Our dealers sell to garages that take gearboxes out from under cars and vans raised on a lift. They want a rolling transmission jack that one mechanic can use alone, with no air or mains at the bay.

1. Volume: 1,500 a year, in batches.
2. Load: marked for 680 kg (1,500 lb), carried through the whole travel and held at any height with nobody touching the controls.
3. Height: saddle at 1,000 mm or less when down, 1,600 mm or more when up, with at least 800 mm of travel.
4. Raising: by foot, as the hands steady the gearbox. At most 400 N of foot force and 200 pushes for the full travel.
5. Lowering: by a hand control that shuts itself when let go. A full load may sink no faster than 0.2 m/s; an empty saddle must be down within a minute.
6. Tilt: at least 9 degrees each way, fore-and-aft and sideways, set under load and staying where it is left.
7. Holding the gearbox: uneven casings, with supports that adjust from 150 to 230 mm apart, and a tie-down tightened by hand.
8. Safety: no lasting bend at 1.5 times the marked load with the saddle level. The jack must refuse to raise more than 1.5 times the marked load, at any height.
9. Floor: level concrete. Ground plan within 900 x 800 mm, wheels touching the floor at least 450 mm apart both ways, and something to push or pull from any side.
10. Mass: 65 kg or less.
11. Surroundings: grit, spilt oil and knocks. Any oil in it must be the grade 32 mineral oil that garages stock.
12. Our shop cuts, bends, welds, machines, grinds and paints steel. Outside suppliers offer castings, forgings, pressings, mouldings, heat treatment, plating, springs, hydraulic parts and standard hardware.

# The design

**What the brief loads**

1. The marked load of 680 kg is 6.67 kN. The proof load is then 10 kN. A mechanic may also set the load at the saddle plate's front or back edge, 140 mm off its middle, so I size the tilt gear for that.

**Getting 800 mm of travel under a 1,000 mm saddle**

2. One ram is too tall. The cylinder floor stands at 114 mm, the stop collar takes 50, the travel 800, the cap 36 and the head 167: 1,167 mm when down. I nest two rams, with strokes of 456 and 480 mm. The level saddle then goes from 886 to 1,822 mm.

3. The rams are 45 and 30 mm in diameter and seal in glands at the top, so the drawn tubes below need no honed bores. Oil reaches the second ram through the first one's open foot. The larger ram needs 6,670 / 1,590 = 4.2 MPa and rises first; the smaller needs 6,670 / 707 = 9.4 MPa.

4. The second ram is 42CrMo4, hard chromed. The head's socket takes it at its full 29.9 mm, up to the yoke's floor. With the load 20 mm off the ram's axis, it sees 6,670 x 20 / 2,624 + 6,670 / 702 = 60 MPa there, and each further 10 mm of lean adds 25.4 MPa. The first ram is C45 tube.

**Strokes against pedal force**

5. The plunger is 16 mm with a 30.7 mm stroke, 6.2 cm3. The rams displace 1.06 litres, so a full lift takes 172 strokes. A 14 mm plunger would need 225.

6. The oil pushes back with 6,670 x (16/30)² = 1,900 N and the return spring with about 290 N. The roller's lever is at most 34.7 mm and the tread's 280 mm, which gives 271 N square to the tread before friction. An 18 mm plunger gives 333 N and leaves little for friction.

**One block for the oil**

7. Pump, valves and cylinder share a steel block, 189 x 125 x 50 mm. A separate pump would add pipes and joints to leak or be knocked. The block also carries the legs and the welded reservoir, a 114.3 x 3.6 tube round the cylinder that holds about 2.3 litres up to the vent.

8. A sprung ball relieves the pump at 115 bar, ahead of the delivery valve, so the load does not drop. That is 11.5 x 707 = 8.1 kN at the second ram, or about 7.7 kN of load after friction and the head's weight. On the first stage the same pressure lifts 11.5 x 1,590 = 18.3 kN. A true limit there needs a second valve that knows which stage is moving. It must be added, set near 55 bar (5.5 x 1,590 = 8.7 kN) and cut out by the first ram at its top stop; how has to be worked out.

**Lowering a full load and an empty one**

9. Half a turn of a lever screws a needle down 0.9 mm and pushes a ball off its seat. A torsion spring turns it back. Cross pins meeting the reservoir stop the lever both ways, so the needle's thread is never drawn tight, which could hold the valve open.

10. A loaded rush of oil shuts a limiter ball and leaves a 1.1 mm bypass. At 9.4 MPa this passes 0.65 x 0.95 mm² x 147 m/s = 91 cm3/s, which is 0.13 m/s at the second ram. A plain 1.1 mm hole would be slow with only a few bar under an empty saddle; there the ball stays open.

**Tilt that stays put**

11. A clamped ball joint loses. A load 50 mm off its centre makes 333 N m, and a 60 mm ball at 0.15 friction would need 74 kN of clamping. I use two crossed hinges, each set by an M14 x 2 screw. Its lead angle is 2.9 degrees against about 6 of friction when greased, so it locks itself.

12. Thrust ball bearings carry the screws and keep the knobs turnable under a centred load. The fore screw acts 56 mm from its hinge, so a load at the plate's edge puts 6,670 x 140 / 56 = 16.7 kN on it: 198 MPa in its M12 tip, and just over the bearing's static rating of 16.6 kN.

13. Two slotted angle rails slide on the plate, 110 to 266 mm between inner faces. Four fingers slide along them to suit the casing. Two chains go over the load and are drawn tight by wing nuts.

**Legs and wheels**

14. Each side of the block takes a welded leg of 45 x 45 x 4 tube in S355. A castor carries 1,670 N of the rated load at 397 mm from the mitre: 1,670 x 397 / 7,820 = 85 MPa. At 18.3 kN each leg bolt pulls 4.6 x 261 / 17.5 = 69 kN, so the bolts are M12 of class 12.9, good for 82 kN. Their sleeves, 22 mm with a 4.5 mm wall, then see 69,000 / 247 = 279 MPa.

15. A 403 mm ring round the column gives a grip from any side. With the head fully down and fully tilted, the side knob stays about 28 mm from a ring spoke, against the 25 of ISO 13854. A ring 10 mm higher would leave 18, tight for a finger.

**How 1,500 a year are made**

- Block: sawn from flat bar, turned, drilled. Galleries are straight, drilled from outside and plugged.
- Rams: turned, ground, hard chromed. Each has a 4 mm lead-in at 20 degrees for its seal.
- Brackets, lugs, ribs and plate: laser cut, some folded, then welded. Pivot holes are reamed after welding, so they line up.
- Leg tubes: mitre sawn and welded.
- Tread: punched and folded in one sheet.
- Plunger and roller: turned, hardened, ground.
- Cap, ram nut, needle and trunnions: turned and zinc plated.
- Bought: castors, chains, knobs, bearings, nitrile seals (which suit mineral oil), guide bush, balls, plugs and fasteners.

**Order of assembly**

- Weld the reservoir and its lugs to the block; weld legs, pedal, ring and head parts; coat and wash.
- Coin the valve seats with their balls; fit springs and plugs.
- Screw in the cylinder on its copper ring.
- Nest the rams on the bench with their seals, lower them in and tighten the cap.
- Fit the pump, pedal, torsion spring, needle and rod. Wind the spring half a turn and drive in the rest pin.
- Fill, bleed, test the column under load and set the overload valve.
- Bolt on castors, legs and ring; build and fit the head, rails, fingers and chains.

**Check against the brief**

The model that follows doesn't yet have two changes that hold up its release: the first-stage valve and larger bearings on the fore screw.

- 1, volume: these processes suit batches, but the shop hours for 1,500 a year have to be worked out; not costed.
- 2, load: 6.67 kN through both stages by sums; lifting and holding to be tested.
- 3, height: met, 886 to 1,822 mm level, 936 mm of travel. The finger tips stand 96 mm above the plate, 982 mm when down. Full tilt moves the plate's middle by about 10 mm, and the finger tips by more.
- 4, raising: 172 strokes, met by volume. Pedal 271 N by sums, perhaps 344 N with friction, if pushed square to the tread. Pushed straight down it needs most at the bottom of the stroke, where the tread is 27 degrees below the pivot's level: 344 / cos 27 = 386 N, to be tested, as must the step up to the tread, 383 mm above the floor. That is why the arm starts 23 degrees above level: set 20 degrees lower, it would end with the tread 43 below and need 344 x 280 / 201 = 479 N.
- 5, lowering: 0.13 m/s by sums and about 40 s empty; both, and the lever's return, to be tested.
- 6, tilt: range met, 10.4 and 14.4 degrees sideways, 13.5 each way fore and aft; turning the knobs under load and holding the angle to be tested.
- 7, holding: met, 110 to 266 mm, chains tightened by hand.
- 8, proof load: to be tested, with the leg mitres and bolt sleeves watched. Overload: met on the second stage at 122%, **missed on the first at 274%**. There the legs may keep a set of a few millimetres, the plate and yoke may yield in spots, and the castors are over their rating.
- 9, floor: met, about 888 x 767 mm; wheels touch at least 595 mm apart whichever way they swivel; ring all round.
- 10, mass: met, 58 kg of parts and about 2.5 kg of oil, against 65.
- 11, surroundings: wipers, coating and nitrile seals; life to be tested. The oil is the garages' grade 32 mineral oil.

**Weak spots**

- With the saddle level and the load at the plate's front or back edge, the fore screw's bearing is just over its static rating, and the two near castors average about 258 kg, jack included, so they are rated 350 kg and not 250. Two 51201 bearings, 12 x 28 x 11 mm and good for about 20 kN, must replace the fore screw's two, with the journal and the trunnion's 28 mm flats lengthened to suit. Users must centre the load. The castors stand about as far out as the plan allows, yet at full height such a load is under 297 - 140 - 34 = 123 mm from tipping, as it also bends the column further. Legs 55 mm shorter would leave under 90. Tipping must be tested with the head turned each way.
- Fully raised and loaded, the saddle leans an estimated 34 mm, or 69 mm at the worst tilt. With the saddle level, the marked load at the plate's edge is 140 + 34 = 174 mm off and puts 60 + 15.4 x 25.4 = 451 MPa on the ram at its socket. An end turned down to 24.9 mm would see 780 MPa there, and 10 kN at full height and full tilt would bring it to yield; the full ram sees 42% less in both cases.
- The chains hang slack without a load.

design.py (build123d, millimetres) builds the pieces and their assembly, and ends with product, the parts list, where each made piece names the folder of its shop programs. Its other words: bodies: what moves as one, the first standing still; joins: how the copies of a body hold; joints: a tree, each at 0 in the pose drawn; flexible: thin and springy; stops: copies that meet at the end of a range; loops: pins that close a linkage; followers: pushed along until they touch; springs: their two ends; order: each copy with the way it comes from, and how far; show: about six seconds of the product at work; carries: the load of its use; yearly: how many are made in a year; spec: the ratings, loads, sizes and flows of such a product; turn: leaves its place by turning. Part 1 of 3:

FILE: design.py
"""Two-stage hydraulic transmission jack, 680 kg: foot pump, tilting saddle, four castors."""
from math import acos, asin, atan2, ceil, cos, degrees, hypot, pi, radians, sin, sqrt, tan

from build123d import *


RATED, OVERLOAD_BAR = 6670, 115  # newtons; bar, which lifts 1.15 times the rating on the second stage and 2.7 times on the wider first
PLAY, PRESS = 0.1, 0.04  # of pins and rams in their bores
CENTRE_DEPTH = 2.2  # of the centre holes in slender turned pieces
PLATE_T = 6  # saddle plate, brackets and lugs

# Stand
CASTOR_H, CASTOR_WHEEL, CASTOR_TREAD, CASTOR_TRAIL, CASTOR_STEM = 87, 63, 32, 26, 25
CASTOR_TURNS = (160, 85, 290, 200)
LEG, LEG_WALL, LEG_R = 45, 4, 5
BAR_HALF, ARM_L, ARM_SPLAY, ARM_BEVEL, CASTOR_REACH = 67, 332, 37, 45, 397
FOOT_T, FOOT_W, FOOT_R, FOOT_LIP, FOOT_HOLE = 10, 56, 23, 2, 13
LEG_BOLT_X, LEG_BOLT_HOLE, SLEEVE_D, SLEEVE_WALL, SLEEVE_L = 40, 13, 22, 4.5, 61

# Base block; its levels count from the top face
BLOCK_TOP, BLOCK_H, BLOCK_W, BLOCK_LEFT, BLOCK_RIGHT = 140, 50, 125, -127, 62
SIDE = BLOCK_W / 2
LEG_Z = BLOCK_TOP - LEG / 2
TANK_SEAT, CYLINDER_SEAT = 2, 26
PUMP_X, RELEASE_X, RELEASE_Y = -109, -66, 46
PUMP_SEAT, RELEASE_GLAND, RELEASE_GLAND_D = 16, 8, 14
UPPER, LOWER, INLET_X, SPILL_Y, GALLERY_D, INLET_D, OVERLOAD_D = -23, -39, -40, 20, 5, 8, 3  # oil galleries
BALL_D, BALL_TRAVEL, VALVE_BORE, CHECK_DEPTH, RELEASE_DEPTH = 7, 1.2, 9, 28, 20
OVERLOAD_PLUG, ADJUSTER_DEPTH, OVERLOAD_DEPTH = 17, 25, 53.5  # sunk in a counterbore, which lets a short drill reach its throat
CHECK_SEAT, OVERLOAD_SEAT = (5.8, 82), (VALVE_BORE, 118)  # mouth and angle of the cones; each is coined with its ball at assembly
LIMITER_PLUG, LIMITER_DEPTH, LIMITER_FLOOR, LIMITER_BORE, BYPASS_D = 28, 42.5, 55, 6, 1.1
PLUG_D, PLUG_L, PLUG_TAP, PLUG_RING, PLUG_SUNK = 10, 8, 10, 1, 3  # DIN 906 and DIN 908, M10 x 1
SPOT_D, BARREL_SPOT_D, SPOT_DEPTH = 15, 28, 1  # DIN 3852 spot faces for the copper rings

# Column
TANK_D, TANK_WALL, TANK_L = 114.3, 3.6, 481
TANK_BORE, TANK_BORE_L = 110, 24  # bored for the cap
VENT_Z, VENT_D, VENT_H, VENT_SPIGOT, VENT_TURN = 555, 20, 10, 15, 720
CYLINDER_D, CYLINDER_BORE, CYLINDER_THREAD, CYLINDER_RING = 65, 55, 24, 1.5  # M65 x 2
CYLINDER_CORE, CYLINDER_RELIEF = CYLINDER_D - 2.1, (CYLINDER_RING, CYLINDER_RING + 4)  # from a seat's floor; the land below centres the copper ring
CAP_Z, CAP_D, CAP_FLANGE, CAP_BOSS, CAP_H, CAP_FLATS, CAP_FLATS_H = 620, 114, 8, 68, 36, 60, 10
CAP_SPIGOT, CAP_SPIGOT_L, CAP_GROOVE, CAP_GROOVE_W = 109.2, 22, 102, 6.5  # it floats in the reservoir on its O-ring
RAM1_D, RAM1_BORE, RAM1_TOP = 45, 36, 659
RAM1_STUD, RAM1_STUD_L, FOOT1_H, FOOT1_FLOOR, FOOT1_FLATS, FOOT1_PORT, FOOT1_BOSS, FOOT1_BOSS_H = 42, 18, 50, 12, 50, 12, 36, 2
NUT_FLATS, NUT_H = 46, 53
NUT_STUD, NUT_THREAD, NUT_STUD_L, BLEED_Z = 39, (4, 14), 23, 7  # M39 x 1.5 between these depths
PILOT_D, PILOT_Z, PILOT_GROOVE, PILOT_GROOVE_Z = 36.5, 16.5, 34.1, (18.5, 20.6)  # the nut's O-ring seals below the thread
BUSH_D, BUSH_L = 34, 20
RAM2_D, RAM2_TOP = 30, 746  # it ends against the yoke's floor
RAM2_STUD, RAM2_STUD_L, FOOT2_H, FOOT2_FLATS = 24, 28, 30, 32
FOOT_PLAY, GLAND_PLAY = 0.4, 0.3  # of the ram feet in drawn tube, and of those lands that don't guide
SEAL_W, SEAL_H, SEAL_GROOVE, WIPER_W, WIPER_H, WIPER_LIP, WIPER_LAND, WIPER_MOUTH = 5, 7, 8, 4, 4, 3, 2, 3  # housings of standard U-cups and snap-in wipers
CAP_SEAL_Z, NUT_SEAL_Z, LEAD_IN, LEAD_SLOPE = 19, 15, 4, tan(radians(20))
FLOOR_Z = BLOCK_TOP - CYLINDER_SEAT
RAM_Z = FLOOR_Z + FOOT1_FLOOR
BUSH_TOP = NUT_H - WIPER_LAND - WIPER_H
CYLINDER_L = CAP_Z - FLOOR_Z - 2 * CYLINDER_RING
RAM1_L, RAM2_L = RAM1_TOP - RAM_Z, RAM2_TOP - RAM_Z - FOOT2_H
STROKE1 = CAP_Z - FLOOR_Z - FOOT1_H
STROKE2 = RAM1_L - NUT_STUD_L - FOOT2_H

# Pedal; its places count from its pivot
PEDAL_X, PEDAL_Z, PEDAL_SWING = -80, 250, 55
ROLLER_AT, ROLLER_D, ROLLER_PIN_D = (-25, 24), 22, 12
INNER, OUTER, PIN_D = 54, 68, 16  # widths over the inner and the outer member of every hinge
CHEEK_T, CHEEK_EAR, HEEL_Z, BRIDGE_Z, BRIDGE_SPAN = 5, 18, (28, 46), 50, (-56, 4)
PEDAL_ARM_AT, PEDAL_ARM_H, PEDAL_ARM_L, PEDAL_ARM_RISE = (-41, 29), 25, 260, 23
PEDAL_KNEES, PEDAL_SPLAY, PEDAL_KNEE_R = (54, 186), 8, 8
TREAD_AT, TREAD_L, TREAD_FLAT, TREAD_T, TREAD_R, TREAD_DROP, TREAD_LIP = 231, 84, 82, 2.5, 8, 25, 12
GRIP_L, GRIP_W, GRIP_H, GRIP_PITCH, GRIP_COUNT = 11, 2.5, 1, 19, (4, 3)
LUG_TOP, LUG_BOTTOM, LUG_NOSE = 22, -50, 15

# Pump
PLUNGER_D, PLUNGER_PLAY, PLUNGER_GROOVE, PLUNGER_GROOVE_Z = 16, 0.05, 12.7, 7
BARREL_D, BARREL_H, BARREL_FLATS, BARREL_HEX, BARREL_STUD, BARREL_STUD_L, BARREL_RING = 26, 75, 36, 8, 22, 11, 1.5
BARREL_LEAD_IN, BARREL_BREAK = 2.5, 0.5  # ISO 3601-2 lead-in for the plunger's O-ring; edge break where the plunger's tip runs out
COVER_D, COVER_T, COVER_SPIGOT, COVER_SPIGOT_L = 36, 4, 27, 6
CORD_GROOVE = 2.7  # width for an O-ring of 2
PUMP_STROKE = ROLLER_AT[1] - ROLLER_AT[0] * sin(radians(PEDAL_SWING)) - ROLLER_AT[1] * cos(radians(PEDAL_SWING))
PLUNGER_Z = BLOCK_TOP - PUMP_SEAT + PUMP_STROKE
PLUNGER_TOP = PEDAL_Z + ROLLER_AT[1] - ROLLER_D / 2
PLUNGER_L = PLUNGER_TOP - PLUNGER_Z
COVER_Z = PLUNGER_TOP - 4
BARREL_Z = BLOCK_TOP - SPOT_DEPTH + BARREL_RING
SPRING_Z = BARREL_Z + BARREL_HEX

# Release, drawn shut: half a turn of the lever screws the needle down and pushes a ball off its seat, and a spring turns it back
RELEASE_TURN, NEEDLE_D, NEEDLE_PITCH, LEVER_AZIMUTH = 180, 12, 1.75, 263
NEEDLE_TIP, NEEDLE_REACH, NEEDLE_THREAD, NEEDLE_RELIEF, NEEDLE_GROOVE, NEEDLE_GROOVE_Z = 3, 22.2, (-11, -3), 9.3, 10.7, 1.5
NEEDLE_HEAD, NEEDLE_HEAD_Z, NEEDLE_TOP, NEEDLE_SOCKET, ROD_PIN, ROD_PIN_L = 18, 8, 73, 18, 5, 40
NEEDLE_SPARE, REST_PIN_Z = 1, 50  # room under the open needle's shoulder; the pin that the spring bears on
TORSION_WIRE, TORSION_R, TORSION_COILS, TORSION_PITCH, TORSION_PRELOAD = 2, 11.5, 16, 2.3, 180  # 0.44 N m shut, 0.88 open
TORSION_LEG, TORSION_HOOK, TORSION_BEND = 45, 16, 3
ROD_D, ROD_BEND, LEVER_Z, LEVER_L, HANDGRIP_D, HANDGRIP_L = 10, 18, 503, 88, 15, 65
EYE_Z, EYE_D, EYE_HOLE = 402, 23, 11
NEEDLE_Z = BLOCK_TOP - RELEASE_GLAND + NEEDLE_SPARE + NEEDLE_PITCH * RELEASE_TURN / 360
ROD_Z = NEEDLE_Z + NEEDLE_TOP - NEEDLE_SOCKET
# The end of the rest pin and the spring's long leg both lie on the reservoir; the spring's hook lies on that pin
RELEASE_R, TANK_AZIMUTH = hypot(RELEASE_X, RELEASE_Y), degrees(atan2(-RELEASE_Y, -RELEASE_X)) % 360
PIN_CORNER = hypot(ROD_PIN_L - NEEDLE_HEAD / 2, ROD_PIN / 2)
PIN_AZIMUTH = TANK_AZIMUTH - degrees(acos((RELEASE_R**2 + PIN_CORNER**2 - TANK_D**2 / 4) / (2 * RELEASE_R * PIN_CORNER)) + asin(ROD_PIN / 2 / PIN_CORNER))
STOP_AZIMUTH = 2 * TANK_AZIMUTH - PIN_AZIMUTH + RELEASE_TURN  # the rod's pin meets the reservoir when the valve is wide open
LEG_AZIMUTH = TANK_AZIMUTH - degrees(acos((TORSION_R + (TANK_D + TORSION_WIRE) / 2) / RELEASE_R))
HOOK_AZIMUTH = PIN_AZIMUTH + degrees(atan2(TORSION_BEND, TORSION_R) - asin((ROD_PIN + TORSION_WIRE) / 2 / hypot(TORSION_R, TORSION_BEND)))
TORSION_ANGLE = 360 * TORSION_COILS + LEG_AZIMUTH - HOOK_AZIMUTH
TORSION_H = TORSION_PITCH * TORSION_ANGLE / 360

# Ring handle
RING_Z, RING_R, RING_D, RING_WALL = 582, 192, 19, 2
SPOKES, SPOKE_AZIMUTH, SPOKE_T, SPOKE_H, SPOKE_BEND, CLAMP_GAP = 3, 42, 5, 16, 8, 3
CLAMP_BOLT_R, CLAMP_EAR_R, M6_HOLE, M8_HOLE, M10_HOLE = 76, 86, 6.6, 9, 11

# Tilting head; the yoke's places count from the column's axis at the height of its hinge
HINGE_Z, HINGE_X, HEAD_SWIVEL, SIDE_TILT = 796, 30, 3, -2.5
SOCKET_D, SOCKET_L, LOCK_Z = 45, 27, 11
YOKE_R, YOKE_FLOOR, YOKE_EAR, YOKE_WAIST, YOKE_NUT = 8, (-70, 55), 25, -10, (-107, -51)
YOKE_DIP, YOKE_DIP_X = -16, (-30, -10)  # room for the fore screw
RIB_X, RIB_T, RIB_H = 14, 10, 10  # they stiffen the floor over the socket
TRUNNION_D, TRUNNION_EAR, TRUNNION_FLATS = 25, 19.5, 20
THRUST_D, THRUST_EAR, THRUST_BORE = 28, 21, 12.1
# the cradle's places count from that hinge
CRADLE_THRUST, CRADLE_TOP, CRADLE_BELLY, SADDLE_X, WINDOW = (-130, 26), 40, (-85, -25), -50, (20, 31)
SCREW_Z, ROCK_Z, ROCK_EAR, WEB_BOTTOM, REAR_THRUST_Y, SADDLE_Z = 10, 66, 16, -14, 84, 90
LUG_DEPTH, LUG_REACH, LUG_KNEE = 19, 88, 52  # of the plate's lugs
PLATE_RIB_L, PLATE_RIB_H, PLATE_RIB_END = 300, 25, 8  # they carry the rails' load to the lugs
SCREW_D, SCREW_PITCH, SCREW_THREAD, SIDE_SCREW_L, FORE_SCREW_L = 14, 2, 122, 170, 254  # the threads are greased
JOURNAL_D, TIP_PITCH, TIP_L = 12, 1.75, 20  # M12
BEARING_D, BEARING_H, BEARING_RACE = 26, 9, 3.2  # 51101, one on each side of a thrust trunnion
JOURNAL_END = TRUNNION_FLATS / 2 + BEARING_H
KNOB_D, KNOB_HUB, KNOB_HUB_L, KNOB_RIM, KNOB_LOBES, KNOB_BORE, KNOB_PIN, KNOB_PIN_Z = 66, 24, 18, 16, 8, 26, 4, 9

# Saddle; its places count from the middle of the plate's top
PLATE_L, PLATE_W, PLATE_SLOT = 356, 280, (76, 162)
RAIL_X, RAIL_L, RAIL_LEG, RAIL_T, RAIL_ROOT, RAIL_BOLT, RAIL_SLOT, RAIL_SLOT_Z = 122, 444, 45, 4, 7, 25, (55, 195), 26
FINGER_Y, FINGER_W, FINGER_T, FINGER_TIP, FINGER_SHOULDER, FINGER_LAND, POST_Z = (-142, 170), 56, 5, 96, 70, 18, 70
POST_D, POST_L, POST_HOLE, POST_STUD = 18, 32, 22, 18
HOOK_D, HOOK_R, HOOK_SHANK, HOOK_TIP, HOOK_THREAD, HOOK_Z = 6, 9, 76, 16, 50, 18
LINKS, LINK_D, LINK_PITCH, LINK_W, END_LINK_W = 60, 4, 19, 16, 17  # the connecting links at the ends pass an M8 bolt
FINGER_X = RAIL_X + RAIL_T + FINGER_T  # the fingers' outer faces

# DIN 471 circlips by shaft: groove diameter, thickness, ring width, lug height
CIRCLIP = {12: (11.5, 1, 1.8, 3.3), 16: (15.2, 1, 2.2, 3.7), 25: (23.9, 1.2, 3, 4.4), 28: (26.6, 1.5, 3.2, 4.7)}
CLIP_PLAY, CLIP_END = 0.5, 2.5
NUTS = {6: (10, 5.2), 8: (13, 6.8), 10: (16, 8.4), 12: (18, 10.8), 14: (21, 7)}  # across flats, height; the M14 is a thin nut
WASHERS = {8: (8.4, 16, 1.6), 10: (10.5, 20, 2), 12: (13, 24, 2.5)}  # ISO 7089
LOCK_WASHER = 2.5  # M12, pressed flat


def ball_lift(hole):
    """How far a valve ball's centre stands off the edge of its seat."""
    return sqrt(BALL_D**2 - hole**2) / 2


def cone_lift(mouth, angle):
    """How far a valve ball's centre stands off the mouth of its cone."""
    return (BALL_D - mouth * cos(radians(angle / 2))) / 2 / sin(radians(angle / 2))


def ball_spring(wire, outer, coils, room, preload):
    """It has `room` from its seat to the ball's centre, and the ball sits in its end."""
    return wire, outer, coils, room - ball_lift(outer - 2 * wire), preload


# The balls' centres, from the block's faces
CHECK_BALL, RELEASE_BALL = (depth - cone_lift(*CHECK_SEAT) for depth in (CHECK_DEPTH, RELEASE_DEPTH))
OVERLOAD_BALL = OVERLOAD_DEPTH - cone_lift(*OVERLOAD_SEAT)
LIMITER_BALL = LIMITER_PLUG - PLUG_RING + PLUG_L + BALL_D / 2
LIMITER_TRAVEL = LIMITER_DEPTH - ball_lift(LIMITER_BORE) - LIMITER_BALL

# Springs: wire, outside diameter, active coils, fitted length, preload travel
PUMP_SPRING = (4, 36, 12, COVER_Z - COVER_T - SPRING_Z, 21)
CHECK_SPRING = ball_spring(0.6, 7.2, 10, CHECK_BALL - PLUG_L, 1)
OVERLOAD_SPRING = ball_spring(1.6, 8.4, 6, OVERLOAD_BALL - ADJUSTER_DEPTH - PLUG_L, 3.3)  # 117 N on a seat of 3.6
RELEASE_SPRING = ball_spring(0.6, 7.2, 4, RELEASE_BALL - PLUG_L, 2)
LIMITER_SPRING = ball_spring(0.5, 5.7, 10, LIMITER_FLOOR - LIMITER_BALL, 3)  # it gives at 0.5 bar

# Drillings in the block, from their faces: (mouth, way in, [(diameter, depth), ...], (thread, pitch, from, to))
LEFT, FRONT, BACK, UP, DOWN = (1, 0, 0), (0, 1, 0), (0, -1, 0), (0, 0, 1), (0, 0, -1)
SPOT, PLUG = (SPOT_D, SPOT_DEPTH), (PLUG_D, 1, SPOT_DEPTH, PLUG_TAP)
PLUG_CORE = (VALVE_BORE, PLUG_TAP + 2)  # the long galleries go on at this size, for a stiff drill; their crossings are deburred thermally
SINK, SUNK_PLUG = (PLUG_D + 1, PLUG_SUNK), (PLUG_D, 1, PLUG_SUNK, PLUG_SUNK + PLUG_TAP)
DRILLINGS = {
    "pump": ((PUMP_X, 0, 0), DOWN, [(BARREL_SPOT_D, SPOT_DEPTH), (BARREL_STUD - 1.5, PUMP_SEAT), (GALLERY_D, -LOWER)], (BARREL_STUD, 1.5, SPOT_DEPTH, 13)),
    "needle": ((RELEASE_X, RELEASE_Y, 0), DOWN, [(RELEASE_GLAND_D, RELEASE_GLAND), (NEEDLE_D + 0.5, RELEASE_GLAND + 1), (10.2, 25)],
               (NEEDLE_D, NEEDLE_PITCH, RELEASE_GLAND + 1, 22)),
    "release ball": ((RELEASE_X, RELEASE_Y, -BLOCK_H), UP, [SPOT, (VALVE_BORE, RELEASE_DEPTH), (GALLERY_D, BLOCK_H + UPPER)], PLUG),
    "inlet": ((INLET_X, SPILL_Y, 0), DOWN, [(INLET_D, 12), (6, -UPPER)], None),
    "feed": ((0, LIMITER_BALL - SIDE, -CYLINDER_SEAT), DOWN, [(GALLERY_D, -LOWER - CYLINDER_SEAT)], None),
    "bypass": ((0, 0, -CYLINDER_SEAT), DOWN, [(GALLERY_D, 6), (BYPASS_D, -LOWER - CYLINDER_SEAT)], None),
    "suction": ((BLOCK_LEFT, 0, UPPER), LEFT, [SPOT, (VALVE_BORE, CHECK_DEPTH), (GALLERY_D, RELEASE_X - BLOCK_LEFT)], PLUG),
    "spill": ((BLOCK_LEFT, SPILL_Y, UPPER), LEFT, [(VALVE_BORE, INLET_X - BLOCK_LEFT)], (PLUG_D, 1, 0, PLUG_TAP)),
    "pressure": ((BLOCK_LEFT, RELEASE_Y, LOWER), LEFT, [SPOT, PLUG_CORE, (VALVE_BORE, -BLOCK_LEFT - 1)], PLUG),
    "delivery": ((PUMP_X, SIDE, LOWER), BACK, [SPOT, (VALVE_BORE, CHECK_DEPTH), (GALLERY_D, SIDE + 3)], PLUG),
    "overload": ((PUMP_X, SIDE, UPPER), BACK, [(SPOT_D, OVERLOAD_PLUG), (VALVE_BORE, OVERLOAD_DEPTH), (OVERLOAD_D, SIDE)],
                 (PLUG_D, 1, OVERLOAD_PLUG, ADJUSTER_DEPTH + PLUG_L + 4)),
    # these three plugs are sunk, as a leg bar lies over them
    "return": ((RELEASE_X, -SIDE, UPPER), FRONT, [SINK, (VALVE_BORE, PLUG_SUNK + PLUG_TAP + 2), (VALVE_BORE, SIDE + RELEASE_Y)], SUNK_PLUG),
    "link": ((0, SIDE, LOWER), BACK, [SINK, (VALVE_BORE, SIDE + 3)], SUNK_PLUG),
    "limiter": ((0, -SIDE, LOWER), FRONT, [(SPOT_D, LIMITER_PLUG), (VALVE_BORE, LIMITER_DEPTH), (LIMITER_BORE, LIMITER_FLOOR), (GALLERY_D, SIDE - 3)],
                (PLUG_D, 1, LIMITER_PLUG, LIMITER_PLUG + PLUG_TAP - SPOT_DEPTH)),
    **{f"leg bolt {k + 1}": ((x, s * SIDE, -LEG / 2), (0, -s, 0), [(10.2, 30)], (12, 1.75, 0, 26))
       for k, (x, s) in enumerate((x, s) for s in (-1, 1) for x in (-LEG_BOLT_X, LEG_BOLT_X))},
}
# Cones in them: (depth, mouth, angle); the last is the lead-in for the needle's O-ring
CONES = {"suction": (CHECK_DEPTH, *CHECK_SEAT), "delivery": (CHECK_DEPTH, *CHECK_SEAT), "release ball": (RELEASE_DEPTH, *CHECK_SEAT),
         "overload": (OVERLOAD_DEPTH, *OVERLOAD_SEAT), "needle": (0, RELEASE_GLAND_D + 1.2, 60)}

CUT = Mode.SUBTRACT
FROM_BASE = (Align.CENTER, Align.CENTER, Align.MIN)


# ---- Features that many pieces share

def facing(point, way):
    """A place whose z axis points this way."""
    return Location(Plane(origin=point, z_dir=way))


def step(d, z0, z1, mode=Mode.ADD):
    """A round step about z."""
    with Locations((0, 0, (z0 + z1) / 2)):
        Cylinder(d / 2, abs(z1 - z0), mode=mode)


def bore(d, z0, z1):
    step(d, z0, z1, CUT)


def groove(d, z0, z1):
    """An outside groove down to d."""
    at = Plane.XY.offset(min(z0, z1))
    add(Solid.make_cylinder(d, abs(z1 - z0), at).cut(Solid.make_cylinder(d / 2, abs(z1 - z0), at)), mode=CUT)


def bevel(size, *rims):
    """Chamfers the round edges given as (diameter, z)."""
    chamfer([e for e in edges().filter_by(GeomType.CIRCLE)
             if any(abs(2 * e.radius - d) < 0.01 and abs(e.arc_center - Vector(0, 0, z)) < 0.01 for d, z in rims)], size)

def lead_in(d, z, to, mode=Mode.ADD):
    """A cone that leads a seal on to a shaft or into a bore of d, which begins at z. It widens upward."""
    low, high = sorted((z, to))
    with Locations((0, 0, low)):
        Cone(d / 2 + (low - z) * LEAD_SLOPE, d / 2 + (high - z) * LEAD_SLOPE, high - low, align=FROM_BASE, mode=mode)


def drilling(point, way, d, depth, tip=False):
    with Locations(facing(point, way)):
        Cylinder(d / 2, depth, align=FROM_BASE, mode=CUT)
        if tip:
            with Locations((0, 0, depth)):
                Cone(d / 2, 0, d / 2 / tan(radians(59)), align=FROM_BASE, mode=CUT)


def centre_hole(z, way):
    """For the tailstock, in the end at z that faces up (1) or down (-1)."""
    with Locations(facing((0, 0, z), (0, 0, -way))):
        Cone(CENTRE_DEPTH * tan(radians(30)), 0, CENTRE_DEPTH, align=FROM_BASE, mode=CUT)

def cross_hole(d, z, turn=0):
    with Locations(Location((0, 0, z), turn)):
        Cylinder(d / 2, 200, rotation=(90, 0, 0), mode=CUT)


def flats(across, z0, z1):
    """Two spanner flats that face along y."""
    with Locations((0, 0, (z0 + z1) / 2)), GridLocations(0, across + 20, 1, 2):
        Box(100, 20, z1 - z0, mode=CUT)


def hexagon(across, z0, z1):
    """A hexagon with flats along y and its corners turned off."""
    add(Solid.extrude(Face(Wire.make_polygon([Vector(across / sqrt(3), 0, z0).rotate(Axis.Z, 60 * k) for k in range(6)])), (0, 0, z1 - z0)))
    corner = Solid.make_cone(across / 2 + z1 - z0, across / 2, z1 - z0, Plane.XY.offset(z0))
    add(Solid.make_cylinder(across, z1 - z0, Plane.XY.offset(z0)).cut(corner), mode=CUT)


def holes(d, *points):
    with Locations(*points):
        Circle(d / 2, mode=CUT)


def tangent(point, centre, r, side):
    """Where a line from the point touches a circle, on its left (1) or right (-1)."""
    dx, dy = centre[0] - point[0], centre[1] - point[1]
    a = atan2(dy, dx) + side * (asin(r / hypot(dx, dy)) + pi / 2)
    return centre[0] + r * cos(a), centre[1] + r * sin(a)


def ear(centre, r, left, right):
    """A round ear, blended by tangents to two points."""
    with Locations(centre):
        Circle(r)
    outline(left, tangent(left, centre, r, 1), centre, tangent(right, centre, r, -1), right)


def outline(*points):
    """A polygon, whichever way round its corners are given."""
    area = sum(a[0] * b[1] - a[1] * b[0] for a, b in zip(points, points[1:] + points[:1]))
    Polygon(*(points if area > 0 else points[::-1]), align=None)


# ---- Stand

def make_leg_bar():
    with BuildPart() as bar:
        with BuildSketch(Plane.YZ):
            RectangleRounded(LEG, LEG, LEG_R)
            offset(amount=-LEG_WALL, mode=CUT)
        extrude(amount=BAR_HALF + LEG, both=True)
        for s in (-1, 1):
            split(bisect_by=Plane((s * BAR_HALF, 0, 0), z_dir=(-s, tan(radians(ARM_SPLAY / 2)), 0)))
            drilling((s * LEG_BOLT_X, 0, 0), (0, -1, 0), SLEEVE_D + 0.5, LEG)
            drilling((s * LEG_BOLT_X, 0, 0), (0, 1, 0), LEG_BOLT_HOLE, LEG)
    return bar.part


def make_leg_arm(hand):
    with BuildPart() as arm:
        with BuildSketch(Plane.YZ.offset(-LEG)):
            RectangleRounded(LEG, LEG, LEG_R)
            offset(amount=-LEG_WALL, mode=CUT)
        extrude(amount=ARM_L + 2 * LEG)
        split(bisect_by=Plane((0, 0, 0), z_dir=(1, -hand * tan(radians(ARM_SPLAY / 2)), 0)))
        split(bisect_by=Plane((ARM_L, 0, 0), z_dir=(-1, 0, -tan(radians(ARM_BEVEL)))))
    return arm.part


FOOT_KNEE = CASTOR_REACH - ARM_L - (LEG_Z - CASTOR_H) * tan(radians(ARM_BEVEL))
FOOT_SLOPE = (BLOCK_TOP + FOOT_LIP - CASTOR_H) / cos(radians(ARM_BEVEL))


def make_foot():
    """Closes the arm's bevelled end and carries the castor, whose axis is z."""
    with BuildPart() as foot:
        with BuildSketch(Plane.XZ):
            with BuildLine():
                top = (-FOOT_KNEE - FOOT_SLOPE * sin(radians(ARM_BEVEL)), FOOT_SLOPE * cos(radians(ARM_BEVEL)))
                FilletPolyline(top, (-FOOT_KNEE, 0), (0, 0), radius=FOOT_R + FOOT_T)
                offset(amount=FOOT_T, side=Side.LEFT)
            make_face()
        extrude(amount=FOOT_W / 2, both=True)
        with BuildSketch():
            Circle(FOOT_W / 2)
            split(bisect_by=Plane.YZ)
        extrude(amount=FOOT_T)
        bore(FOOT_HOLE, 0, FOOT_T)
    return foot.part


def make_tube(outer, inner, length):
    with BuildPart() as tube:
        step(outer, 0, length)
        bore(inner, 0, length)
    return tube.part


def make_bolt_sleeve():
    return make_tube(SLEEVE_D, SLEEVE_D - 2 * SLEEVE_WALL, SLEEVE_L)


# ---- Column

def cylinder_seat(floor, way, depth):
    """Thread, relief and land for an end of the cylinder, open upward (1) or downward (-1)."""
    land, relief = (floor + way * z for z in CYLINDER_RELIEF)
    bore(CYLINDER_CORE, floor, land)
    bore(CYLINDER_D + 0.6, land, relief)
    bore(CYLINDER_D, relief, floor + way * depth)


def make_base_block():
    with BuildPart() as block:
        with Locations((BLOCK_LEFT, 0, 0)):
            Box(BLOCK_RIGHT - BLOCK_LEFT, BLOCK_W, BLOCK_H, align=(Align.MIN, Align.CENTER, Align.MAX))
        bore(TANK_D + 0.3, -TANK_SEAT, 0)
        cylinder_seat(-CYLINDER_SEAT, 1, CYLINDER_SEAT)
        for mouth, way, steps, tapped in DRILLINGS.values():
            for d, depth in steps:
                drilling(mouth, way, d, depth, tip=(d, depth) == steps[-1])
            if tapped:
                drilling(mouth, way, tapped[0], tapped[3])
        for name, (depth, d, angle) in CONES.items():
            with Locations(facing(*DRILLINGS[name][:2]) * Pos(0, 0, depth)):
                Cone(d / 2, 0, d / 2 / tan(radians(angle / 2)), align=FROM_BASE, mode=CUT)
    return block.part


def make_reservoir():
    with BuildPart() as tank:
        step(TANK_D, 0, TANK_L)
        bore(TANK_D - 2 * TANK_WALL, 0, TANK_L)
        bore(TANK_BORE, TANK_L - TANK_BORE_L, TANK_L)
        lead_in(TANK_BORE, TANK_L - LEAD_IN / 2, TANK_L, CUT)
        drilling((0, 0, VENT_Z - BLOCK_TOP + TANK_SEAT), (0, 1, 0), VENT_SPIGOT + 0.2, TANK_D)
    return tank.part


def make_vent_boss():
    with BuildPart() as boss:
        step(VENT_D, 0, VENT_H)
        step(VENT_SPIGOT, -TANK_WALL, 0)
        bore(PLUG_D, -TANK_WALL, VENT_H)
        bevel(0.5, (VENT_D, VENT_H))
    return boss.part


def make_pedal_lug():
    root = -sqrt((TANK_D / 2) ** 2 - (OUTER / 2 - PLATE_T) ** 2) - PEDAL_X
    with BuildPart() as lug:
        with BuildSketch() as flat:
            outline((root, LUG_TOP), (-LUG_NOSE, LUG_TOP), (-LUG_NOSE, LUG_BOTTOM), (root, LUG_BOTTOM))
            fillet(flat.vertices().group_by(Axis.X)[0], LUG_NOSE + 2)
            holes(PIN_D, (0, 0))
        extrude(amount=PLATE_T / 2, both=True)
    return lug.part


def make_rod_eye():
    with BuildPart() as eye:
        with BuildSketch():
            Circle(EYE_D / 2)
            Rectangle(RELEASE_R, EYE_D, align=(Align.MAX, Align.CENTER))
            holes(TANK_D, (-RELEASE_R, 0))
            holes(EYE_HOLE, (0, 0))
        extrude(amount=PLATE_T / 2, both=True)
    return eye.part


def make_cylinder():
    with BuildPart() as cylinder:
        step(CYLINDER_D, 0, CYLINDER_L)
        bore(CYLINDER_BORE, 0, CYLINDER_L)
        bevel(1.3, (CYLINDER_D, 0), (CYLINDER_D, CYLINDER_L))
    return cylinder.part


def gland(rod, seal_z, top):
    """Housings of a U-cup, and of a wiper whose lip stands out of the top."""
    bore(rod + 2 * SEAL_W, seal_z, seal_z + SEAL_GROOVE)
    bore(rod + GLAND_PLAY, seal_z, top)
    bore(rod + 2 * WIPER_W, top - WIPER_LAND - WIPER_H, top - WIPER_LAND)
    bore(rod + 2 * WIPER_MOUTH, top - WIPER_LAND, top)


def make_top_cap():
    with BuildPart() as cap:
        step(CAP_SPIGOT, -CAP_SPIGOT_L, 0)
        step(CAP_D, 0, CAP_FLANGE)
        step(CAP_BOSS, CAP_FLANGE, CAP_H)
        fillet([e for e in cap.edges().filter_by(GeomType.CIRCLE) if e.radius == CAP_BOSS / 2 and e.arc_center.Z < CAP_H - 1], 4)
        groove(CAP_GROOVE, (-CAP_SPIGOT_L - CAP_GROOVE_W) / 2, (-CAP_SPIGOT_L + CAP_GROOVE_W) / 2)
        cylinder_seat(0, -1, CAP_SPIGOT_L)
        bore(RAM1_D, 0, CAP_SEAL_Z)  # the guide, in oil
        gland(RAM1_D, CAP_SEAL_Z, CAP_H)
        bevel(1, (CAP_SPIGOT, -CAP_SPIGOT_L), (CYLINDER_D, -CAP_SPIGOT_L), (CAP_D, CAP_FLANGE), (CAP_BOSS, CAP_H))
        flats(CAP_FLATS, CAP_H - CAP_FLATS_H, CAP_H)
    return cap.part


def make_first_ram():
    """The cap goes on from below, the seal's heel first."""
    with BuildPart() as ram:
        step(RAM1_STUD, 0, RAM1_STUD_L)
        lead_in(RAM1_D - PLAY, RAM1_STUD_L + LEAD_IN, RAM1_STUD_L)
        step(RAM1_D - PLAY, RAM1_STUD_L + LEAD_IN, RAM1_L)
        groove(RAM1_STUD - 2.2, RAM1_STUD_L - 3, RAM1_STUD_L)
        bore(RAM1_BORE, 0, RAM1_L)
        bore(PILOT_D, RAM1_L - NUT_STUD_L - 1, RAM1_L)
        lead_in(PILOT_D, RAM1_L - PILOT_Z - 1, RAM1_L - PILOT_Z, CUT)
        bore(NUT_STUD, RAM1_L - PILOT_Z, RAM1_L)
        bore(NUT_STUD + 0.6, RAM1_L - PILOT_Z, RAM1_L - NUT_THREAD[1])
        bore(NUT_STUD + 0.6, RAM1_L - NUT_THREAD[0], RAM1_L)
        bevel(1, (RAM1_STUD, 0))
        bevel(0.5, (RAM1_D - PLAY, RAM1_L))
    return ram.part


def make_first_ram_foot():
    """Guide and stop collar; its boss keeps it off the feed hole, and oil passes its flats and its floor."""
    d = CYLINDER_BORE - FOOT_PLAY
    with BuildPart() as foot:
        step(FOOT1_BOSS, 0, FOOT1_BOSS_H)
        step(d, FOOT1_BOSS_H, FOOT1_H)
        bore(RAM1_D, FOOT1_FLOOR + RAM1_STUD_L, FOOT1_H)
        bore(RAM1_STUD, FOOT1_FLOOR, FOOT1_H)
        bore(RAM1_STUD + 0.6, FOOT1_FLOOR, FOOT1_FLOOR + 3)
        bore(FOOT1_PORT, 0, FOOT1_FLOOR)
        bevel(0.5, (d, FOOT1_BOSS_H), (d, FOOT1_H), (RAM1_D, FOOT1_H))
        flats(FOOT1_FLATS, 0, FOOT1_H)
        cross_hole(GALLERY_D, (FOOT1_BOSS_H + FOOT1_FLOOR) / 2)
    return foot.part


def make_ram_nut():
    """It seats on the first ram's end, steel on steel."""
    with BuildPart() as nut:
        hexagon(NUT_FLATS, 0, NUT_H)
        step(NUT_STUD, -NUT_THREAD[1], 0)
        step(PILOT_D - PLAY, -NUT_STUD_L, -NUT_THREAD[1])
        groove(PILOT_GROOVE, -PILOT_GROOVE_Z[0], -PILOT_GROOVE_Z[1])
        bore(RAM2_D + GLAND_PLAY, -NUT_STUD_L, NUT_SEAL_Z)
        gland(RAM2_D, NUT_SEAL_Z, NUT_H)
        bore(BUSH_D, BUSH_TOP - BUSH_L, BUSH_TOP)
        bevel(0.8, (NUT_STUD, -NUT_THREAD[1]))
        bevel(0.5, (PILOT_D - PLAY, -NUT_STUD_L), (BUSH_D, BUSH_TOP))
        drilling((0, 0, BLEED_Z), (0, 1, 0), 6, NUT_FLATS)  # M6 bleed screw
    return nut.part


def make_second_ram():
    """The nut goes on from below, the seal's heel first."""
    with BuildPart() as ram:
        step(RAM2_STUD, -RAM2_STUD_L, 0)
        lead_in(RAM2_D - PLAY, LEAD_IN, 0)
        step(RAM2_D - PLAY, LEAD_IN, RAM2_L)
        groove(RAM2_STUD - 2.2, -3, 0)
        bevel(1, (RAM2_STUD, -RAM2_STUD_L), (RAM2_D - PLAY, RAM2_L))
        centre_hole(-RAM2_STUD_L, -1)
        centre_hole(RAM2_L, 1)
    return ram.part


def make_second_ram_foot():
    d = RAM1_BORE - FOOT_PLAY
    with BuildPart() as foot:
        step(d, 0, FOOT2_H)
        bore(RAM2_STUD, 0, FOOT2_H)
        bevel(0.5, (d, 0), (d, FOOT2_H))
        flats(FOOT2_FLATS, 0, FOOT2_H)
    return foot.part


# ---- Pump, pedal and release

def make_pump_barrel():
    with BuildPart() as barrel:
        hexagon(BARREL_FLATS, 0, BARREL_HEX)
        step(BARREL_D, BARREL_HEX, BARREL_H)
        step(BARREL_STUD, -BARREL_STUD_L, 0)
        groove(BARREL_STUD - 2.2, -3, 0)
        bore(PLUNGER_D, -BARREL_STUD_L, BARREL_H)
        lead_in(PLUNGER_D, BARREL_H - BARREL_LEAD_IN, BARREL_H, CUT)
        bevel(1, (BARREL_STUD, -BARREL_STUD_L), (BARREL_D, BARREL_H))
        bevel(BARREL_BREAK, (PLUNGER_D, -BARREL_STUD_L))
    return barrel.part


def make_plunger():
    d, clip = PLUNGER_D - PLUNGER_PLAY, COVER_Z - PLUNGER_Z
    with BuildPart() as plunger:
        step(d, 0, PLUNGER_L)
        groove(PLUNGER_GROOVE, PLUNGER_GROOVE_Z, PLUNGER_GROOVE_Z + CORD_GROOVE)
        groove(CIRCLIP[PLUNGER_D][0], clip - 0.1, clip + CIRCLIP[PLUNGER_D][1])
        bevel(0.5, (d, 0), (d, PLUNGER_L))
        centre_hole(0, -1)
    return plunger.part


def make_spring_cover():
    with BuildPart() as cover:
        step(COVER_D, -COVER_T, 0)
        step(COVER_SPIGOT, -COVER_T - COVER_SPIGOT_L, -COVER_T)
        bore(PLUNGER_D + 0.2, -COVER_T - COVER_SPIGOT_L, 0)
        bevel(0.5, (COVER_SPIGOT, -COVER_T - COVER_SPIGOT_L))
    return cover.part


def make_spring(sizes):
    wire, outer, _, fitted, _ = sizes
    return make_tube(outer, outer - 2 * wire, fitted)


def make_pedal_cheek():
    """Its heel meets the reservoir when the pedal is up."""
    heel = -sqrt((TANK_D / 2) ** 2 - (INNER / 2 - CHEEK_T) ** 2) - PEDAL_X
    (front, back), chin = BRIDGE_SPAN, (BRIDGE_SPAN[0], PEDAL_ARM_AT[1] - PEDAL_ARM_H / 2)
    with BuildPart() as cheek:
        with BuildSketch():
            outline(chin, (heel, HEEL_Z[0]), (heel, HEEL_Z[1]), (back, BRIDGE_Z), (front, BRIDGE_Z))
            ear((0, 0), CHEEK_EAR, (heel, HEEL_Z[0]), chin)
            holes(PIN_D, (0, 0))
            holes(ROLLER_PIN_D, ROLLER_AT)
        extrude(amount=CHEEK_T / 2, both=True)
    return cheek.part


def make_pedal_bridge():
    with BuildPart() as bridge:
        Box(BRIDGE_SPAN[1] - BRIDGE_SPAN[0], INNER, CHEEK_T, align=FROM_BASE)
    return bridge.part


PEDAL_OFFSET = (PEDAL_KNEES[1] - PEDAL_KNEES[0]) * tan(radians(PEDAL_SPLAY))


def make_pedal_arm():
    with BuildPart() as arm:
        with BuildLine():
            FilletPolyline((0, 0), (PEDAL_KNEES[0], 0), (PEDAL_KNEES[1], PEDAL_OFFSET), (PEDAL_ARM_L, PEDAL_OFFSET), radius=PEDAL_KNEE_R + PLATE_T / 2)
        with BuildSketch(Plane.YZ):
            Rectangle(PLATE_T, PEDAL_ARM_H)
        sweep()
    return arm.part


def tread_grips():
    """(x, y, angle) of the raised lugs, laid crosswise as on chequer plate."""
    nx, ny = GRIP_COUNT
    return [((i - (nx - 1) / 2) * GRIP_PITCH, (j - (ny - 1) / 2) * GRIP_PITCH, 45 if (i + j) % 2 else -45) for i in range(nx) for j in range(ny)]


def make_tread():
    corner = TREAD_FLAT / 2 + TREAD_R * tan(radians(TREAD_DROP / 2))
    lip = TREAD_LIP + TREAD_R * tan(radians(TREAD_DROP / 2))
    y, z = corner + lip * cos(radians(TREAD_DROP)), -lip * sin(radians(TREAD_DROP))
    with BuildPart() as tread:
        with BuildSketch(Plane.YZ):
            with BuildLine():
                FilletPolyline((-y, z), (-corner, 0), (corner, 0), (y, z), radius=TREAD_R)
                offset(amount=TREAD_T, side=Side.LEFT)
            make_face()
        extrude(amount=TREAD_L / 2, both=True)
        for level, mode in ((TREAD_T, Mode.ADD), (0, CUT)):
            with BuildSketch(Plane.XY.offset(level)):
                with Locations(*[Location((gx, gy), turn) for gx, gy, turn in tread_grips()]):
                    RectangleRounded(GRIP_L + 2 * GRIP_H, GRIP_W + 2 * GRIP_H, 1 + GRIP_H)
            extrude(amount=GRIP_H, taper=45, mode=mode)
    return tread.part


def make_pin(d, span, seat=0):
    """A pin with a circlip groove outside each end of its span; its knurled seat is pressed into the last wall."""
    root, t = CIRCLIP[d][:2]
    inside = span / 2 + CLIP_PLAY
    end = inside + t + CLIP_END
    with BuildPart() as pin:
        step(d - PLAY, -end, end)
        if seat:
            step(d + PRESS, span / 2 - seat + 1, end)
            with Locations((0, 0, span / 2 - seat)):
                Cone((d - PLAY) / 2, (d + PRESS) / 2, 1, align=FROM_BASE)
            centre_hole(-end, -1)
        for s in (-1, 1):
            groove(root, s * inside, s * (inside + t + 0.1))
        bevel(0.5, (d - PLAY, -end), (d + PRESS if seat else d - PLAY, end))
    return pin.part


def make_hinge_pin():
    return make_pin(PIN_D, OUTER, PLATE_T)


def make_roller_pin():
    return make_pin(ROLLER_PIN_D, INNER, CHEEK_T)


def make_roller():
    half = INNER / 2 - CHEEK_T - 0.5
    with BuildPart() as roller:
        step(ROLLER_D, -half, half)
        bore(ROLLER_PIN_D, -half, half)
        bevel(0.5, (ROLLER_D, -half), (ROLLER_D, half))
    return roller.part

def make_release_needle():
    """Its shoulder, at z = 0, stays off the gland's floor, so the thread is never drawn tight. One cross pin stops it each way."""
    land = RELEASE_GLAND_D - PLAY
    with BuildPart() as needle:
        step(NEEDLE_TIP, -NEEDLE_REACH, NEEDLE_THREAD[0])
        step(NEEDLE_D, *NEEDLE_THREAD)
        step(NEEDLE_RELIEF, NEEDLE_THREAD[1], 0)
        step(land, 0, NEEDLE_HEAD_Z)
        step(NEEDLE_HEAD, NEEDLE_HEAD_Z, NEEDLE_TOP)
        groove(NEEDLE_GROOVE, NEEDLE_GROOVE_Z, NEEDLE_GROOVE_Z + CORD_GROOVE)
        bevel(1, (NEEDLE_D, NEEDLE_THREAD[0]))
        bevel(0.5, (NEEDLE_HEAD, NEEDLE_TOP))
        drilling((0, 0, NEEDLE_TOP), DOWN, ROD_D + 0.2, NEEDLE_SOCKET)
        cross_hole(ROD_PIN, REST_PIN_Z)
        cross_hole(ROD_PIN, NEEDLE_TOP - NEEDLE_SOCKET / 2, STOP_AZIMUTH - PIN_AZIMUTH)
    return needle.part

def make_lever_spring():
    """Left-hand coils, which opening winds tighter, between a straight leg and an upright hook."""
    end = Location((0, 0, TORSION_H), -TORSION_ANGLE)
    with BuildLine() as coils:
        Helix(TORSION_PITCH, TORSION_H, TORSION_R, lefthand=True)
    with BuildLine(Plane.YZ.offset(TORSION_R)) as hook:
        FilletPolyline((0, 0), (-TORSION_BEND, 0), (-TORSION_BEND, TORSION_HOOK), radius=TORSION_BEND)
    with BuildPart() as spring:
        with BuildSketch(Plane.XZ) as wire:
            with Locations((TORSION_R, 0)):
                Circle(TORSION_WIRE / 2)
        extrude(amount=-TORSION_LEG)
        sweep(wire.sketch, coils.line, is_frenet=True)
        sweep(end * wire.sketch, end * hook.line)
    return spring.part


def make_release_rod():
    with BuildPart() as rod:
        with BuildLine(Plane.XZ):
            FilletPolyline((0, 0), (0, LEVER_Z - ROD_Z), (LEVER_L, LEVER_Z - ROD_Z), radius=ROD_BEND)
        with BuildSketch():
            Circle(ROD_D / 2)
        sweep()
        with Locations(Location((0, 0, NEEDLE_SOCKET / 2), STOP_AZIMUTH - LEVER_AZIMUTH)):
            Cylinder(ROD_PIN / 2, 2 * ROD_D, rotation=(0, 90, 0), mode=CUT)
    return rod.part


# ---- Ring handle

def make_ring():
    with BuildPart() as ring:
        with BuildSketch(Plane.XZ):
            with Locations((RING_R, 0)):
                Circle(RING_D / 2)
                Circle(RING_D / 2 - RING_WALL, mode=CUT)
        revolve(axis=Axis.Z, revolution_arc=359.9)  # the ends are butt welded
    return ring.part


SPOKE_Y = (CLAMP_GAP + SPOKE_T) / 2
BAND_R = (TANK_D + SPOKE_T) / 2
BAND_START = degrees(asin((SPOKE_Y + SPOKE_BEND) / (BAND_R + SPOKE_BEND)))
SPOKE_ROOT = (BAND_R + SPOKE_BEND) * cos(radians(BAND_START))
SPOKE_END = sqrt((RING_R - RING_D / 2) ** 2 - (SPOKE_Y + SPOKE_T / 2) ** 2)


def make_spoke():
    """A spoke, a third of the clamp band, and the ear that bolts to the next spoke."""
    sector = 360 / SPOKES
    with BuildPart() as spoke:
        with BuildLine():
            path = Line((SPOKE_END, SPOKE_Y), (SPOKE_ROOT, SPOKE_Y))
            for radius, angle in ((SPOKE_BEND, BAND_START - 90), (BAND_R, sector - 2 * BAND_START), (SPOKE_BEND, BAND_START - 90)):
                path = JernArc(path @ 1, path % 1, radius, angle)
            Line(path @ 1, path @ 1 + (path % 1) * (CLAMP_EAR_R - SPOKE_ROOT))
        with BuildSketch(Plane.YZ.offset(SPOKE_END)):
            with Locations((SPOKE_Y, 0)):
                Rectangle(SPOKE_T, SPOKE_H)
        sweep()
        with PolarLocations(CLAMP_BOLT_R, 2, 0, 2 * sector):
            Cylinder(M6_HOLE / 2, 4 * SPOKE_Y, rotation=(90, 0, 0), mode=CUT)
    return spoke.part


# ---- Tilting head

YOKE_Z = RAM2_TOP - HINGE_Z


def make_socket():
    with BuildPart() as socket:
        step(SOCKET_D, 0, SOCKET_L)
        bore(RAM2_D, 0, SOCKET_L)
        bevel(1, (SOCKET_D, 0))
        bevel(0.5, (RAM2_D, 0))
        drilling((0, 0, LOCK_Z), (0, 1, 0), 8, SOCKET_D)  # M8 lock screw
    return socket.part


def yoke_wall():
    """Above the bend; the arm droops to the side screw's nut."""
    low, (x0, x1) = YOKE_Z + YOKE_R + PLATE_T, YOKE_FLOOR
    with BuildSketch() as wall:
        outline((x0, low), (x1, low), (x1, 0), (HINGE_X, 0), (YOKE_DIP_X[1], YOKE_DIP), (YOKE_DIP_X[0], YOKE_DIP), (x0, YOKE_WAIST))
        ear((HINGE_X, 0), YOKE_EAR, (YOKE_DIP_X[1], YOKE_DIP), (x1, low))
        ear(YOKE_NUT, TRUNNION_EAR, (x0, low), (x0, YOKE_WAIST))
        holes(PIN_D, (HINGE_X, 0))
        holes(TRUNNION_D, YOKE_NUT)
    return wall.sketch


def make_yoke():
    """A channel, folded from one blank."""
    heel = YOKE_R + PLATE_T
    with BuildPart() as yoke:
        with BuildSketch(Plane.YZ.offset(YOKE_FLOOR[0])):
            with Locations((0, YOKE_Z + OUTER / 2)):
                RectangleRounded(OUTER, OUTER, heel)
                offset(amount=-PLATE_T, mode=CUT)
            with Locations((0, YOKE_Z)):
                Rectangle(OUTER, 2 * heel, mode=Mode.INTERSECT)
        extrude(amount=YOKE_FLOOR[1] - YOKE_FLOOR[0])
        with BuildSketch(*[Plane.XZ.offset(s * (OUTER - PLATE_T) / 2) for s in (-1, 1)]):
            add(yoke_wall())
        extrude(amount=PLATE_T / 2, both=True)
    return yoke.part


def make_yoke_rib():
    with BuildPart() as rib:
        with BuildSketch() as flat:
            Rectangle(OUTER - 2 * PLATE_T, RIB_H, align=(Align.CENTER, Align.MIN))
            fillet(flat.vertices().group_by(Axis.Y)[0], YOKE_R)
        extrude(amount=RIB_T / 2, both=True)
    return rib.part


def make_cradle_cheek():
    top, belly = (CRADLE_BELLY[0], CRADLE_TOP), CRADLE_BELLY
    shoulder, chin = (SADDLE_X + OUTER / 2, CRADLE_TOP), (SADDLE_X + OUTER / 2, -TRUNNION_EAR)
    with BuildPart() as cheek:
        with BuildSketch():
            outline(top, belly, chin, shoulder)
            ear((0, 0), TRUNNION_EAR, shoulder, chin)
            ear(CRADLE_THRUST, THRUST_EAR, belly, top)
            with Locations((SADDLE_X, SCREW_Z)):
                SlotOverall(WINDOW[1], WINDOW[0], rotation=90, mode=CUT)
            holes(PIN_D, (0, 0))
            holes(THRUST_D, CRADLE_THRUST)
        extrude(amount=PLATE_T / 2, both=True)
    return cheek.part


def make_cradle_web():
    half = INNER / 2 - PLATE_T
    with BuildPart() as web:
        with BuildSketch():
            outline((-half, WEB_BOTTOM), (half, WEB_BOTTOM), (half, CRADLE_TOP), (-half, CRADLE_TOP))
            ear((0, ROCK_Z), ROCK_EAR, (-half, CRADLE_TOP), (half, CRADLE_TOP))
            holes(PIN_D, (0, ROCK_Z))
            holes(TRUNNION_D, (0, SCREW_Z))
        extrude(amount=PLATE_T / 2, both=True)
    return web.part


def make_plate_lug():
    """Built about the rocking pin. Its underside stops the tilt on the cradle; its leg reaches down to the fore screw."""
    top, end = SADDLE_Z - PLATE_T - ROCK_Z, (REAR_THRUST_Y, SCREW_Z - ROCK_Z)
    knee, heel = (LUG_KNEE, -LUG_DEPTH), (LUG_REACH, top - PLATE_RIB_H)
    with BuildPart() as lug:
        with BuildSketch():
            outline((0, top), (0, -LUG_DEPTH), knee, heel, (LUG_REACH, top))
            mirror(about=Plane.YZ)
            ear(end, THRUST_EAR, heel, knee)
            holes(PIN_D, (0, 0))
            holes(THRUST_D, end)
        extrude(amount=PLATE_T / 2, both=True)
    return lug.part


def make_plate_rib():
    with BuildPart() as rib:
        with BuildSketch():
            outline((0, 0), (0, -PLATE_RIB_H), (OUTER / 2, -PLATE_RIB_H), (PLATE_RIB_L / 2, -PLATE_RIB_END), (PLATE_RIB_L / 2, 0))
            mirror(about=Plane.YZ)
        extrude(amount=PLATE_T / 2, both=True)
    return rib.part


def make_trunnion(d, span, land, hole):
    with BuildPart() as trunnion:
        add(make_pin(d, span))
        flats(TRUNNION_FLATS, -land / 2, land / 2)
        cross_hole(hole, 0)
    return trunnion.part


def make_nut_trunnion():
    return make_trunnion(TRUNNION_D, OUTER, TRUNNION_FLATS, SCREW_D)


def make_thrust_trunnion():
    return make_trunnion(THRUST_D, INNER, THRUST_D, THRUST_BORE)


def make_tilt_screw(length):
    """M14; its journal turns in the thrust trunnion, whose middle is z = 0. The tip's thread runs out, with no undercut."""
    with BuildPart() as screw:
        step(SCREW_D, -length, -JOURNAL_END)
        step(JOURNAL_D, -JOURNAL_END, JOURNAL_END + TIP_L)
        bevel(0.8, (JOURNAL_D, JOURNAL_END + TIP_L), (SCREW_D, -length))
        cross_hole(KNOB_PIN, KNOB_BORE - KNOB_PIN_Z - length)
        centre_hole(JOURNAL_END + TIP_L, 1)
    return screw.part


# ---- Saddle

def make_saddle_plate():
    with BuildPart() as plate:
        with BuildSketch():
            RectangleRounded(PLATE_L, PLATE_W, 3)
            with GridLocations(sum(PLATE_SLOT), 0, 2, 1):
                SlotOverall(PLATE_SLOT[1] - PLATE_SLOT[0], M8_HOLE, mode=CUT)
        extrude(amount=-PLATE_T)
    return plate.part


def make_rail():
    """Angle iron along y, its heel at the origin. The rolled root radius is left out"""
    with BuildPart() as rail:
        with BuildSketch(Plane.XZ):
            Rectangle(RAIL_LEG, RAIL_T, align=(Align.MIN, Align.MIN))
            Rectangle(RAIL_T, RAIL_LEG, align=(Align.MIN, Align.MIN))
        extrude(amount=RAIL_L / 2, both=True)
        with BuildSketch(Plane.YZ):
            with Locations((0, RAIL_SLOT_Z)), GridLocations(sum(RAIL_SLOT), 0, 2, 1):
                SlotOverall(RAIL_SLOT[1] - RAIL_SLOT[0], M10_HOLE)
        extrude(amount=RAIL_T, mode=CUT)
        drilling((RAIL_BOLT, 0, RAIL_T), DOWN, M8_HOLE, RAIL_T)
    return rail.part


def make_finger():
    """Its foot stands clear of the angle iron's root radius."""
    half, low = FINGER_W / 2, RAIL_T + RAIL_ROOT
    with BuildPart() as finger:
        with BuildSketch() as flat:
            outline((-half, low), (half, low), (half, FINGER_TIP), (half - FINGER_LAND, FINGER_TIP), (-half, FINGER_SHOULDER))
            fillet(flat.vertices(), 2)
            holes(M10_HOLE, (0, RAIL_SLOT_Z))
            holes(M8_HOLE, (0, POST_Z))
        extrude(amount=FINGER_T / 2, both=True)
    return finger.part


def make_hook_post():
    with BuildPart() as post:
        step(POST_D, 0, POST_L)
        step(8, -POST_STUD, 0)
        groove(6.2, -2.5, 0)
        bevel(0.8, (POST_D, POST_L), (8, -POST_STUD))
        cross_hole(M6_HOLE, POST_HOLE)
    return post.part


def make_hook():
    with BuildPart() as hook:
        with BuildLine(Plane.XZ):
            Line((0, HOOK_SHANK), (0, 0))
            ThreePointArc((0, 0), (HOOK_R, -HOOK_R), (2 * HOOK_R, 0))
            Line((2 * HOOK_R, 0), (2 * HOOK_R, HOOK_TIP))
        with BuildSketch(Plane.XY.offset(HOOK_SHANK)):
            Circle(HOOK_D / 2)
        sweep()
    return hook.part


# ---- Bought parts

def make_castor_head():
    with BuildPart() as head:
        step(50, -5, 0)
        bevel(2, (50, 0))
        step(16, -9.4, -5)
        step(22, -12, -9.4)
        step(12, 0, CASTOR_STEM)
    return head.part


AXLE = Location((CASTOR_TRAIL, 0, CASTOR_WHEEL / 2 - CASTOR_H), (90, 0, 0))
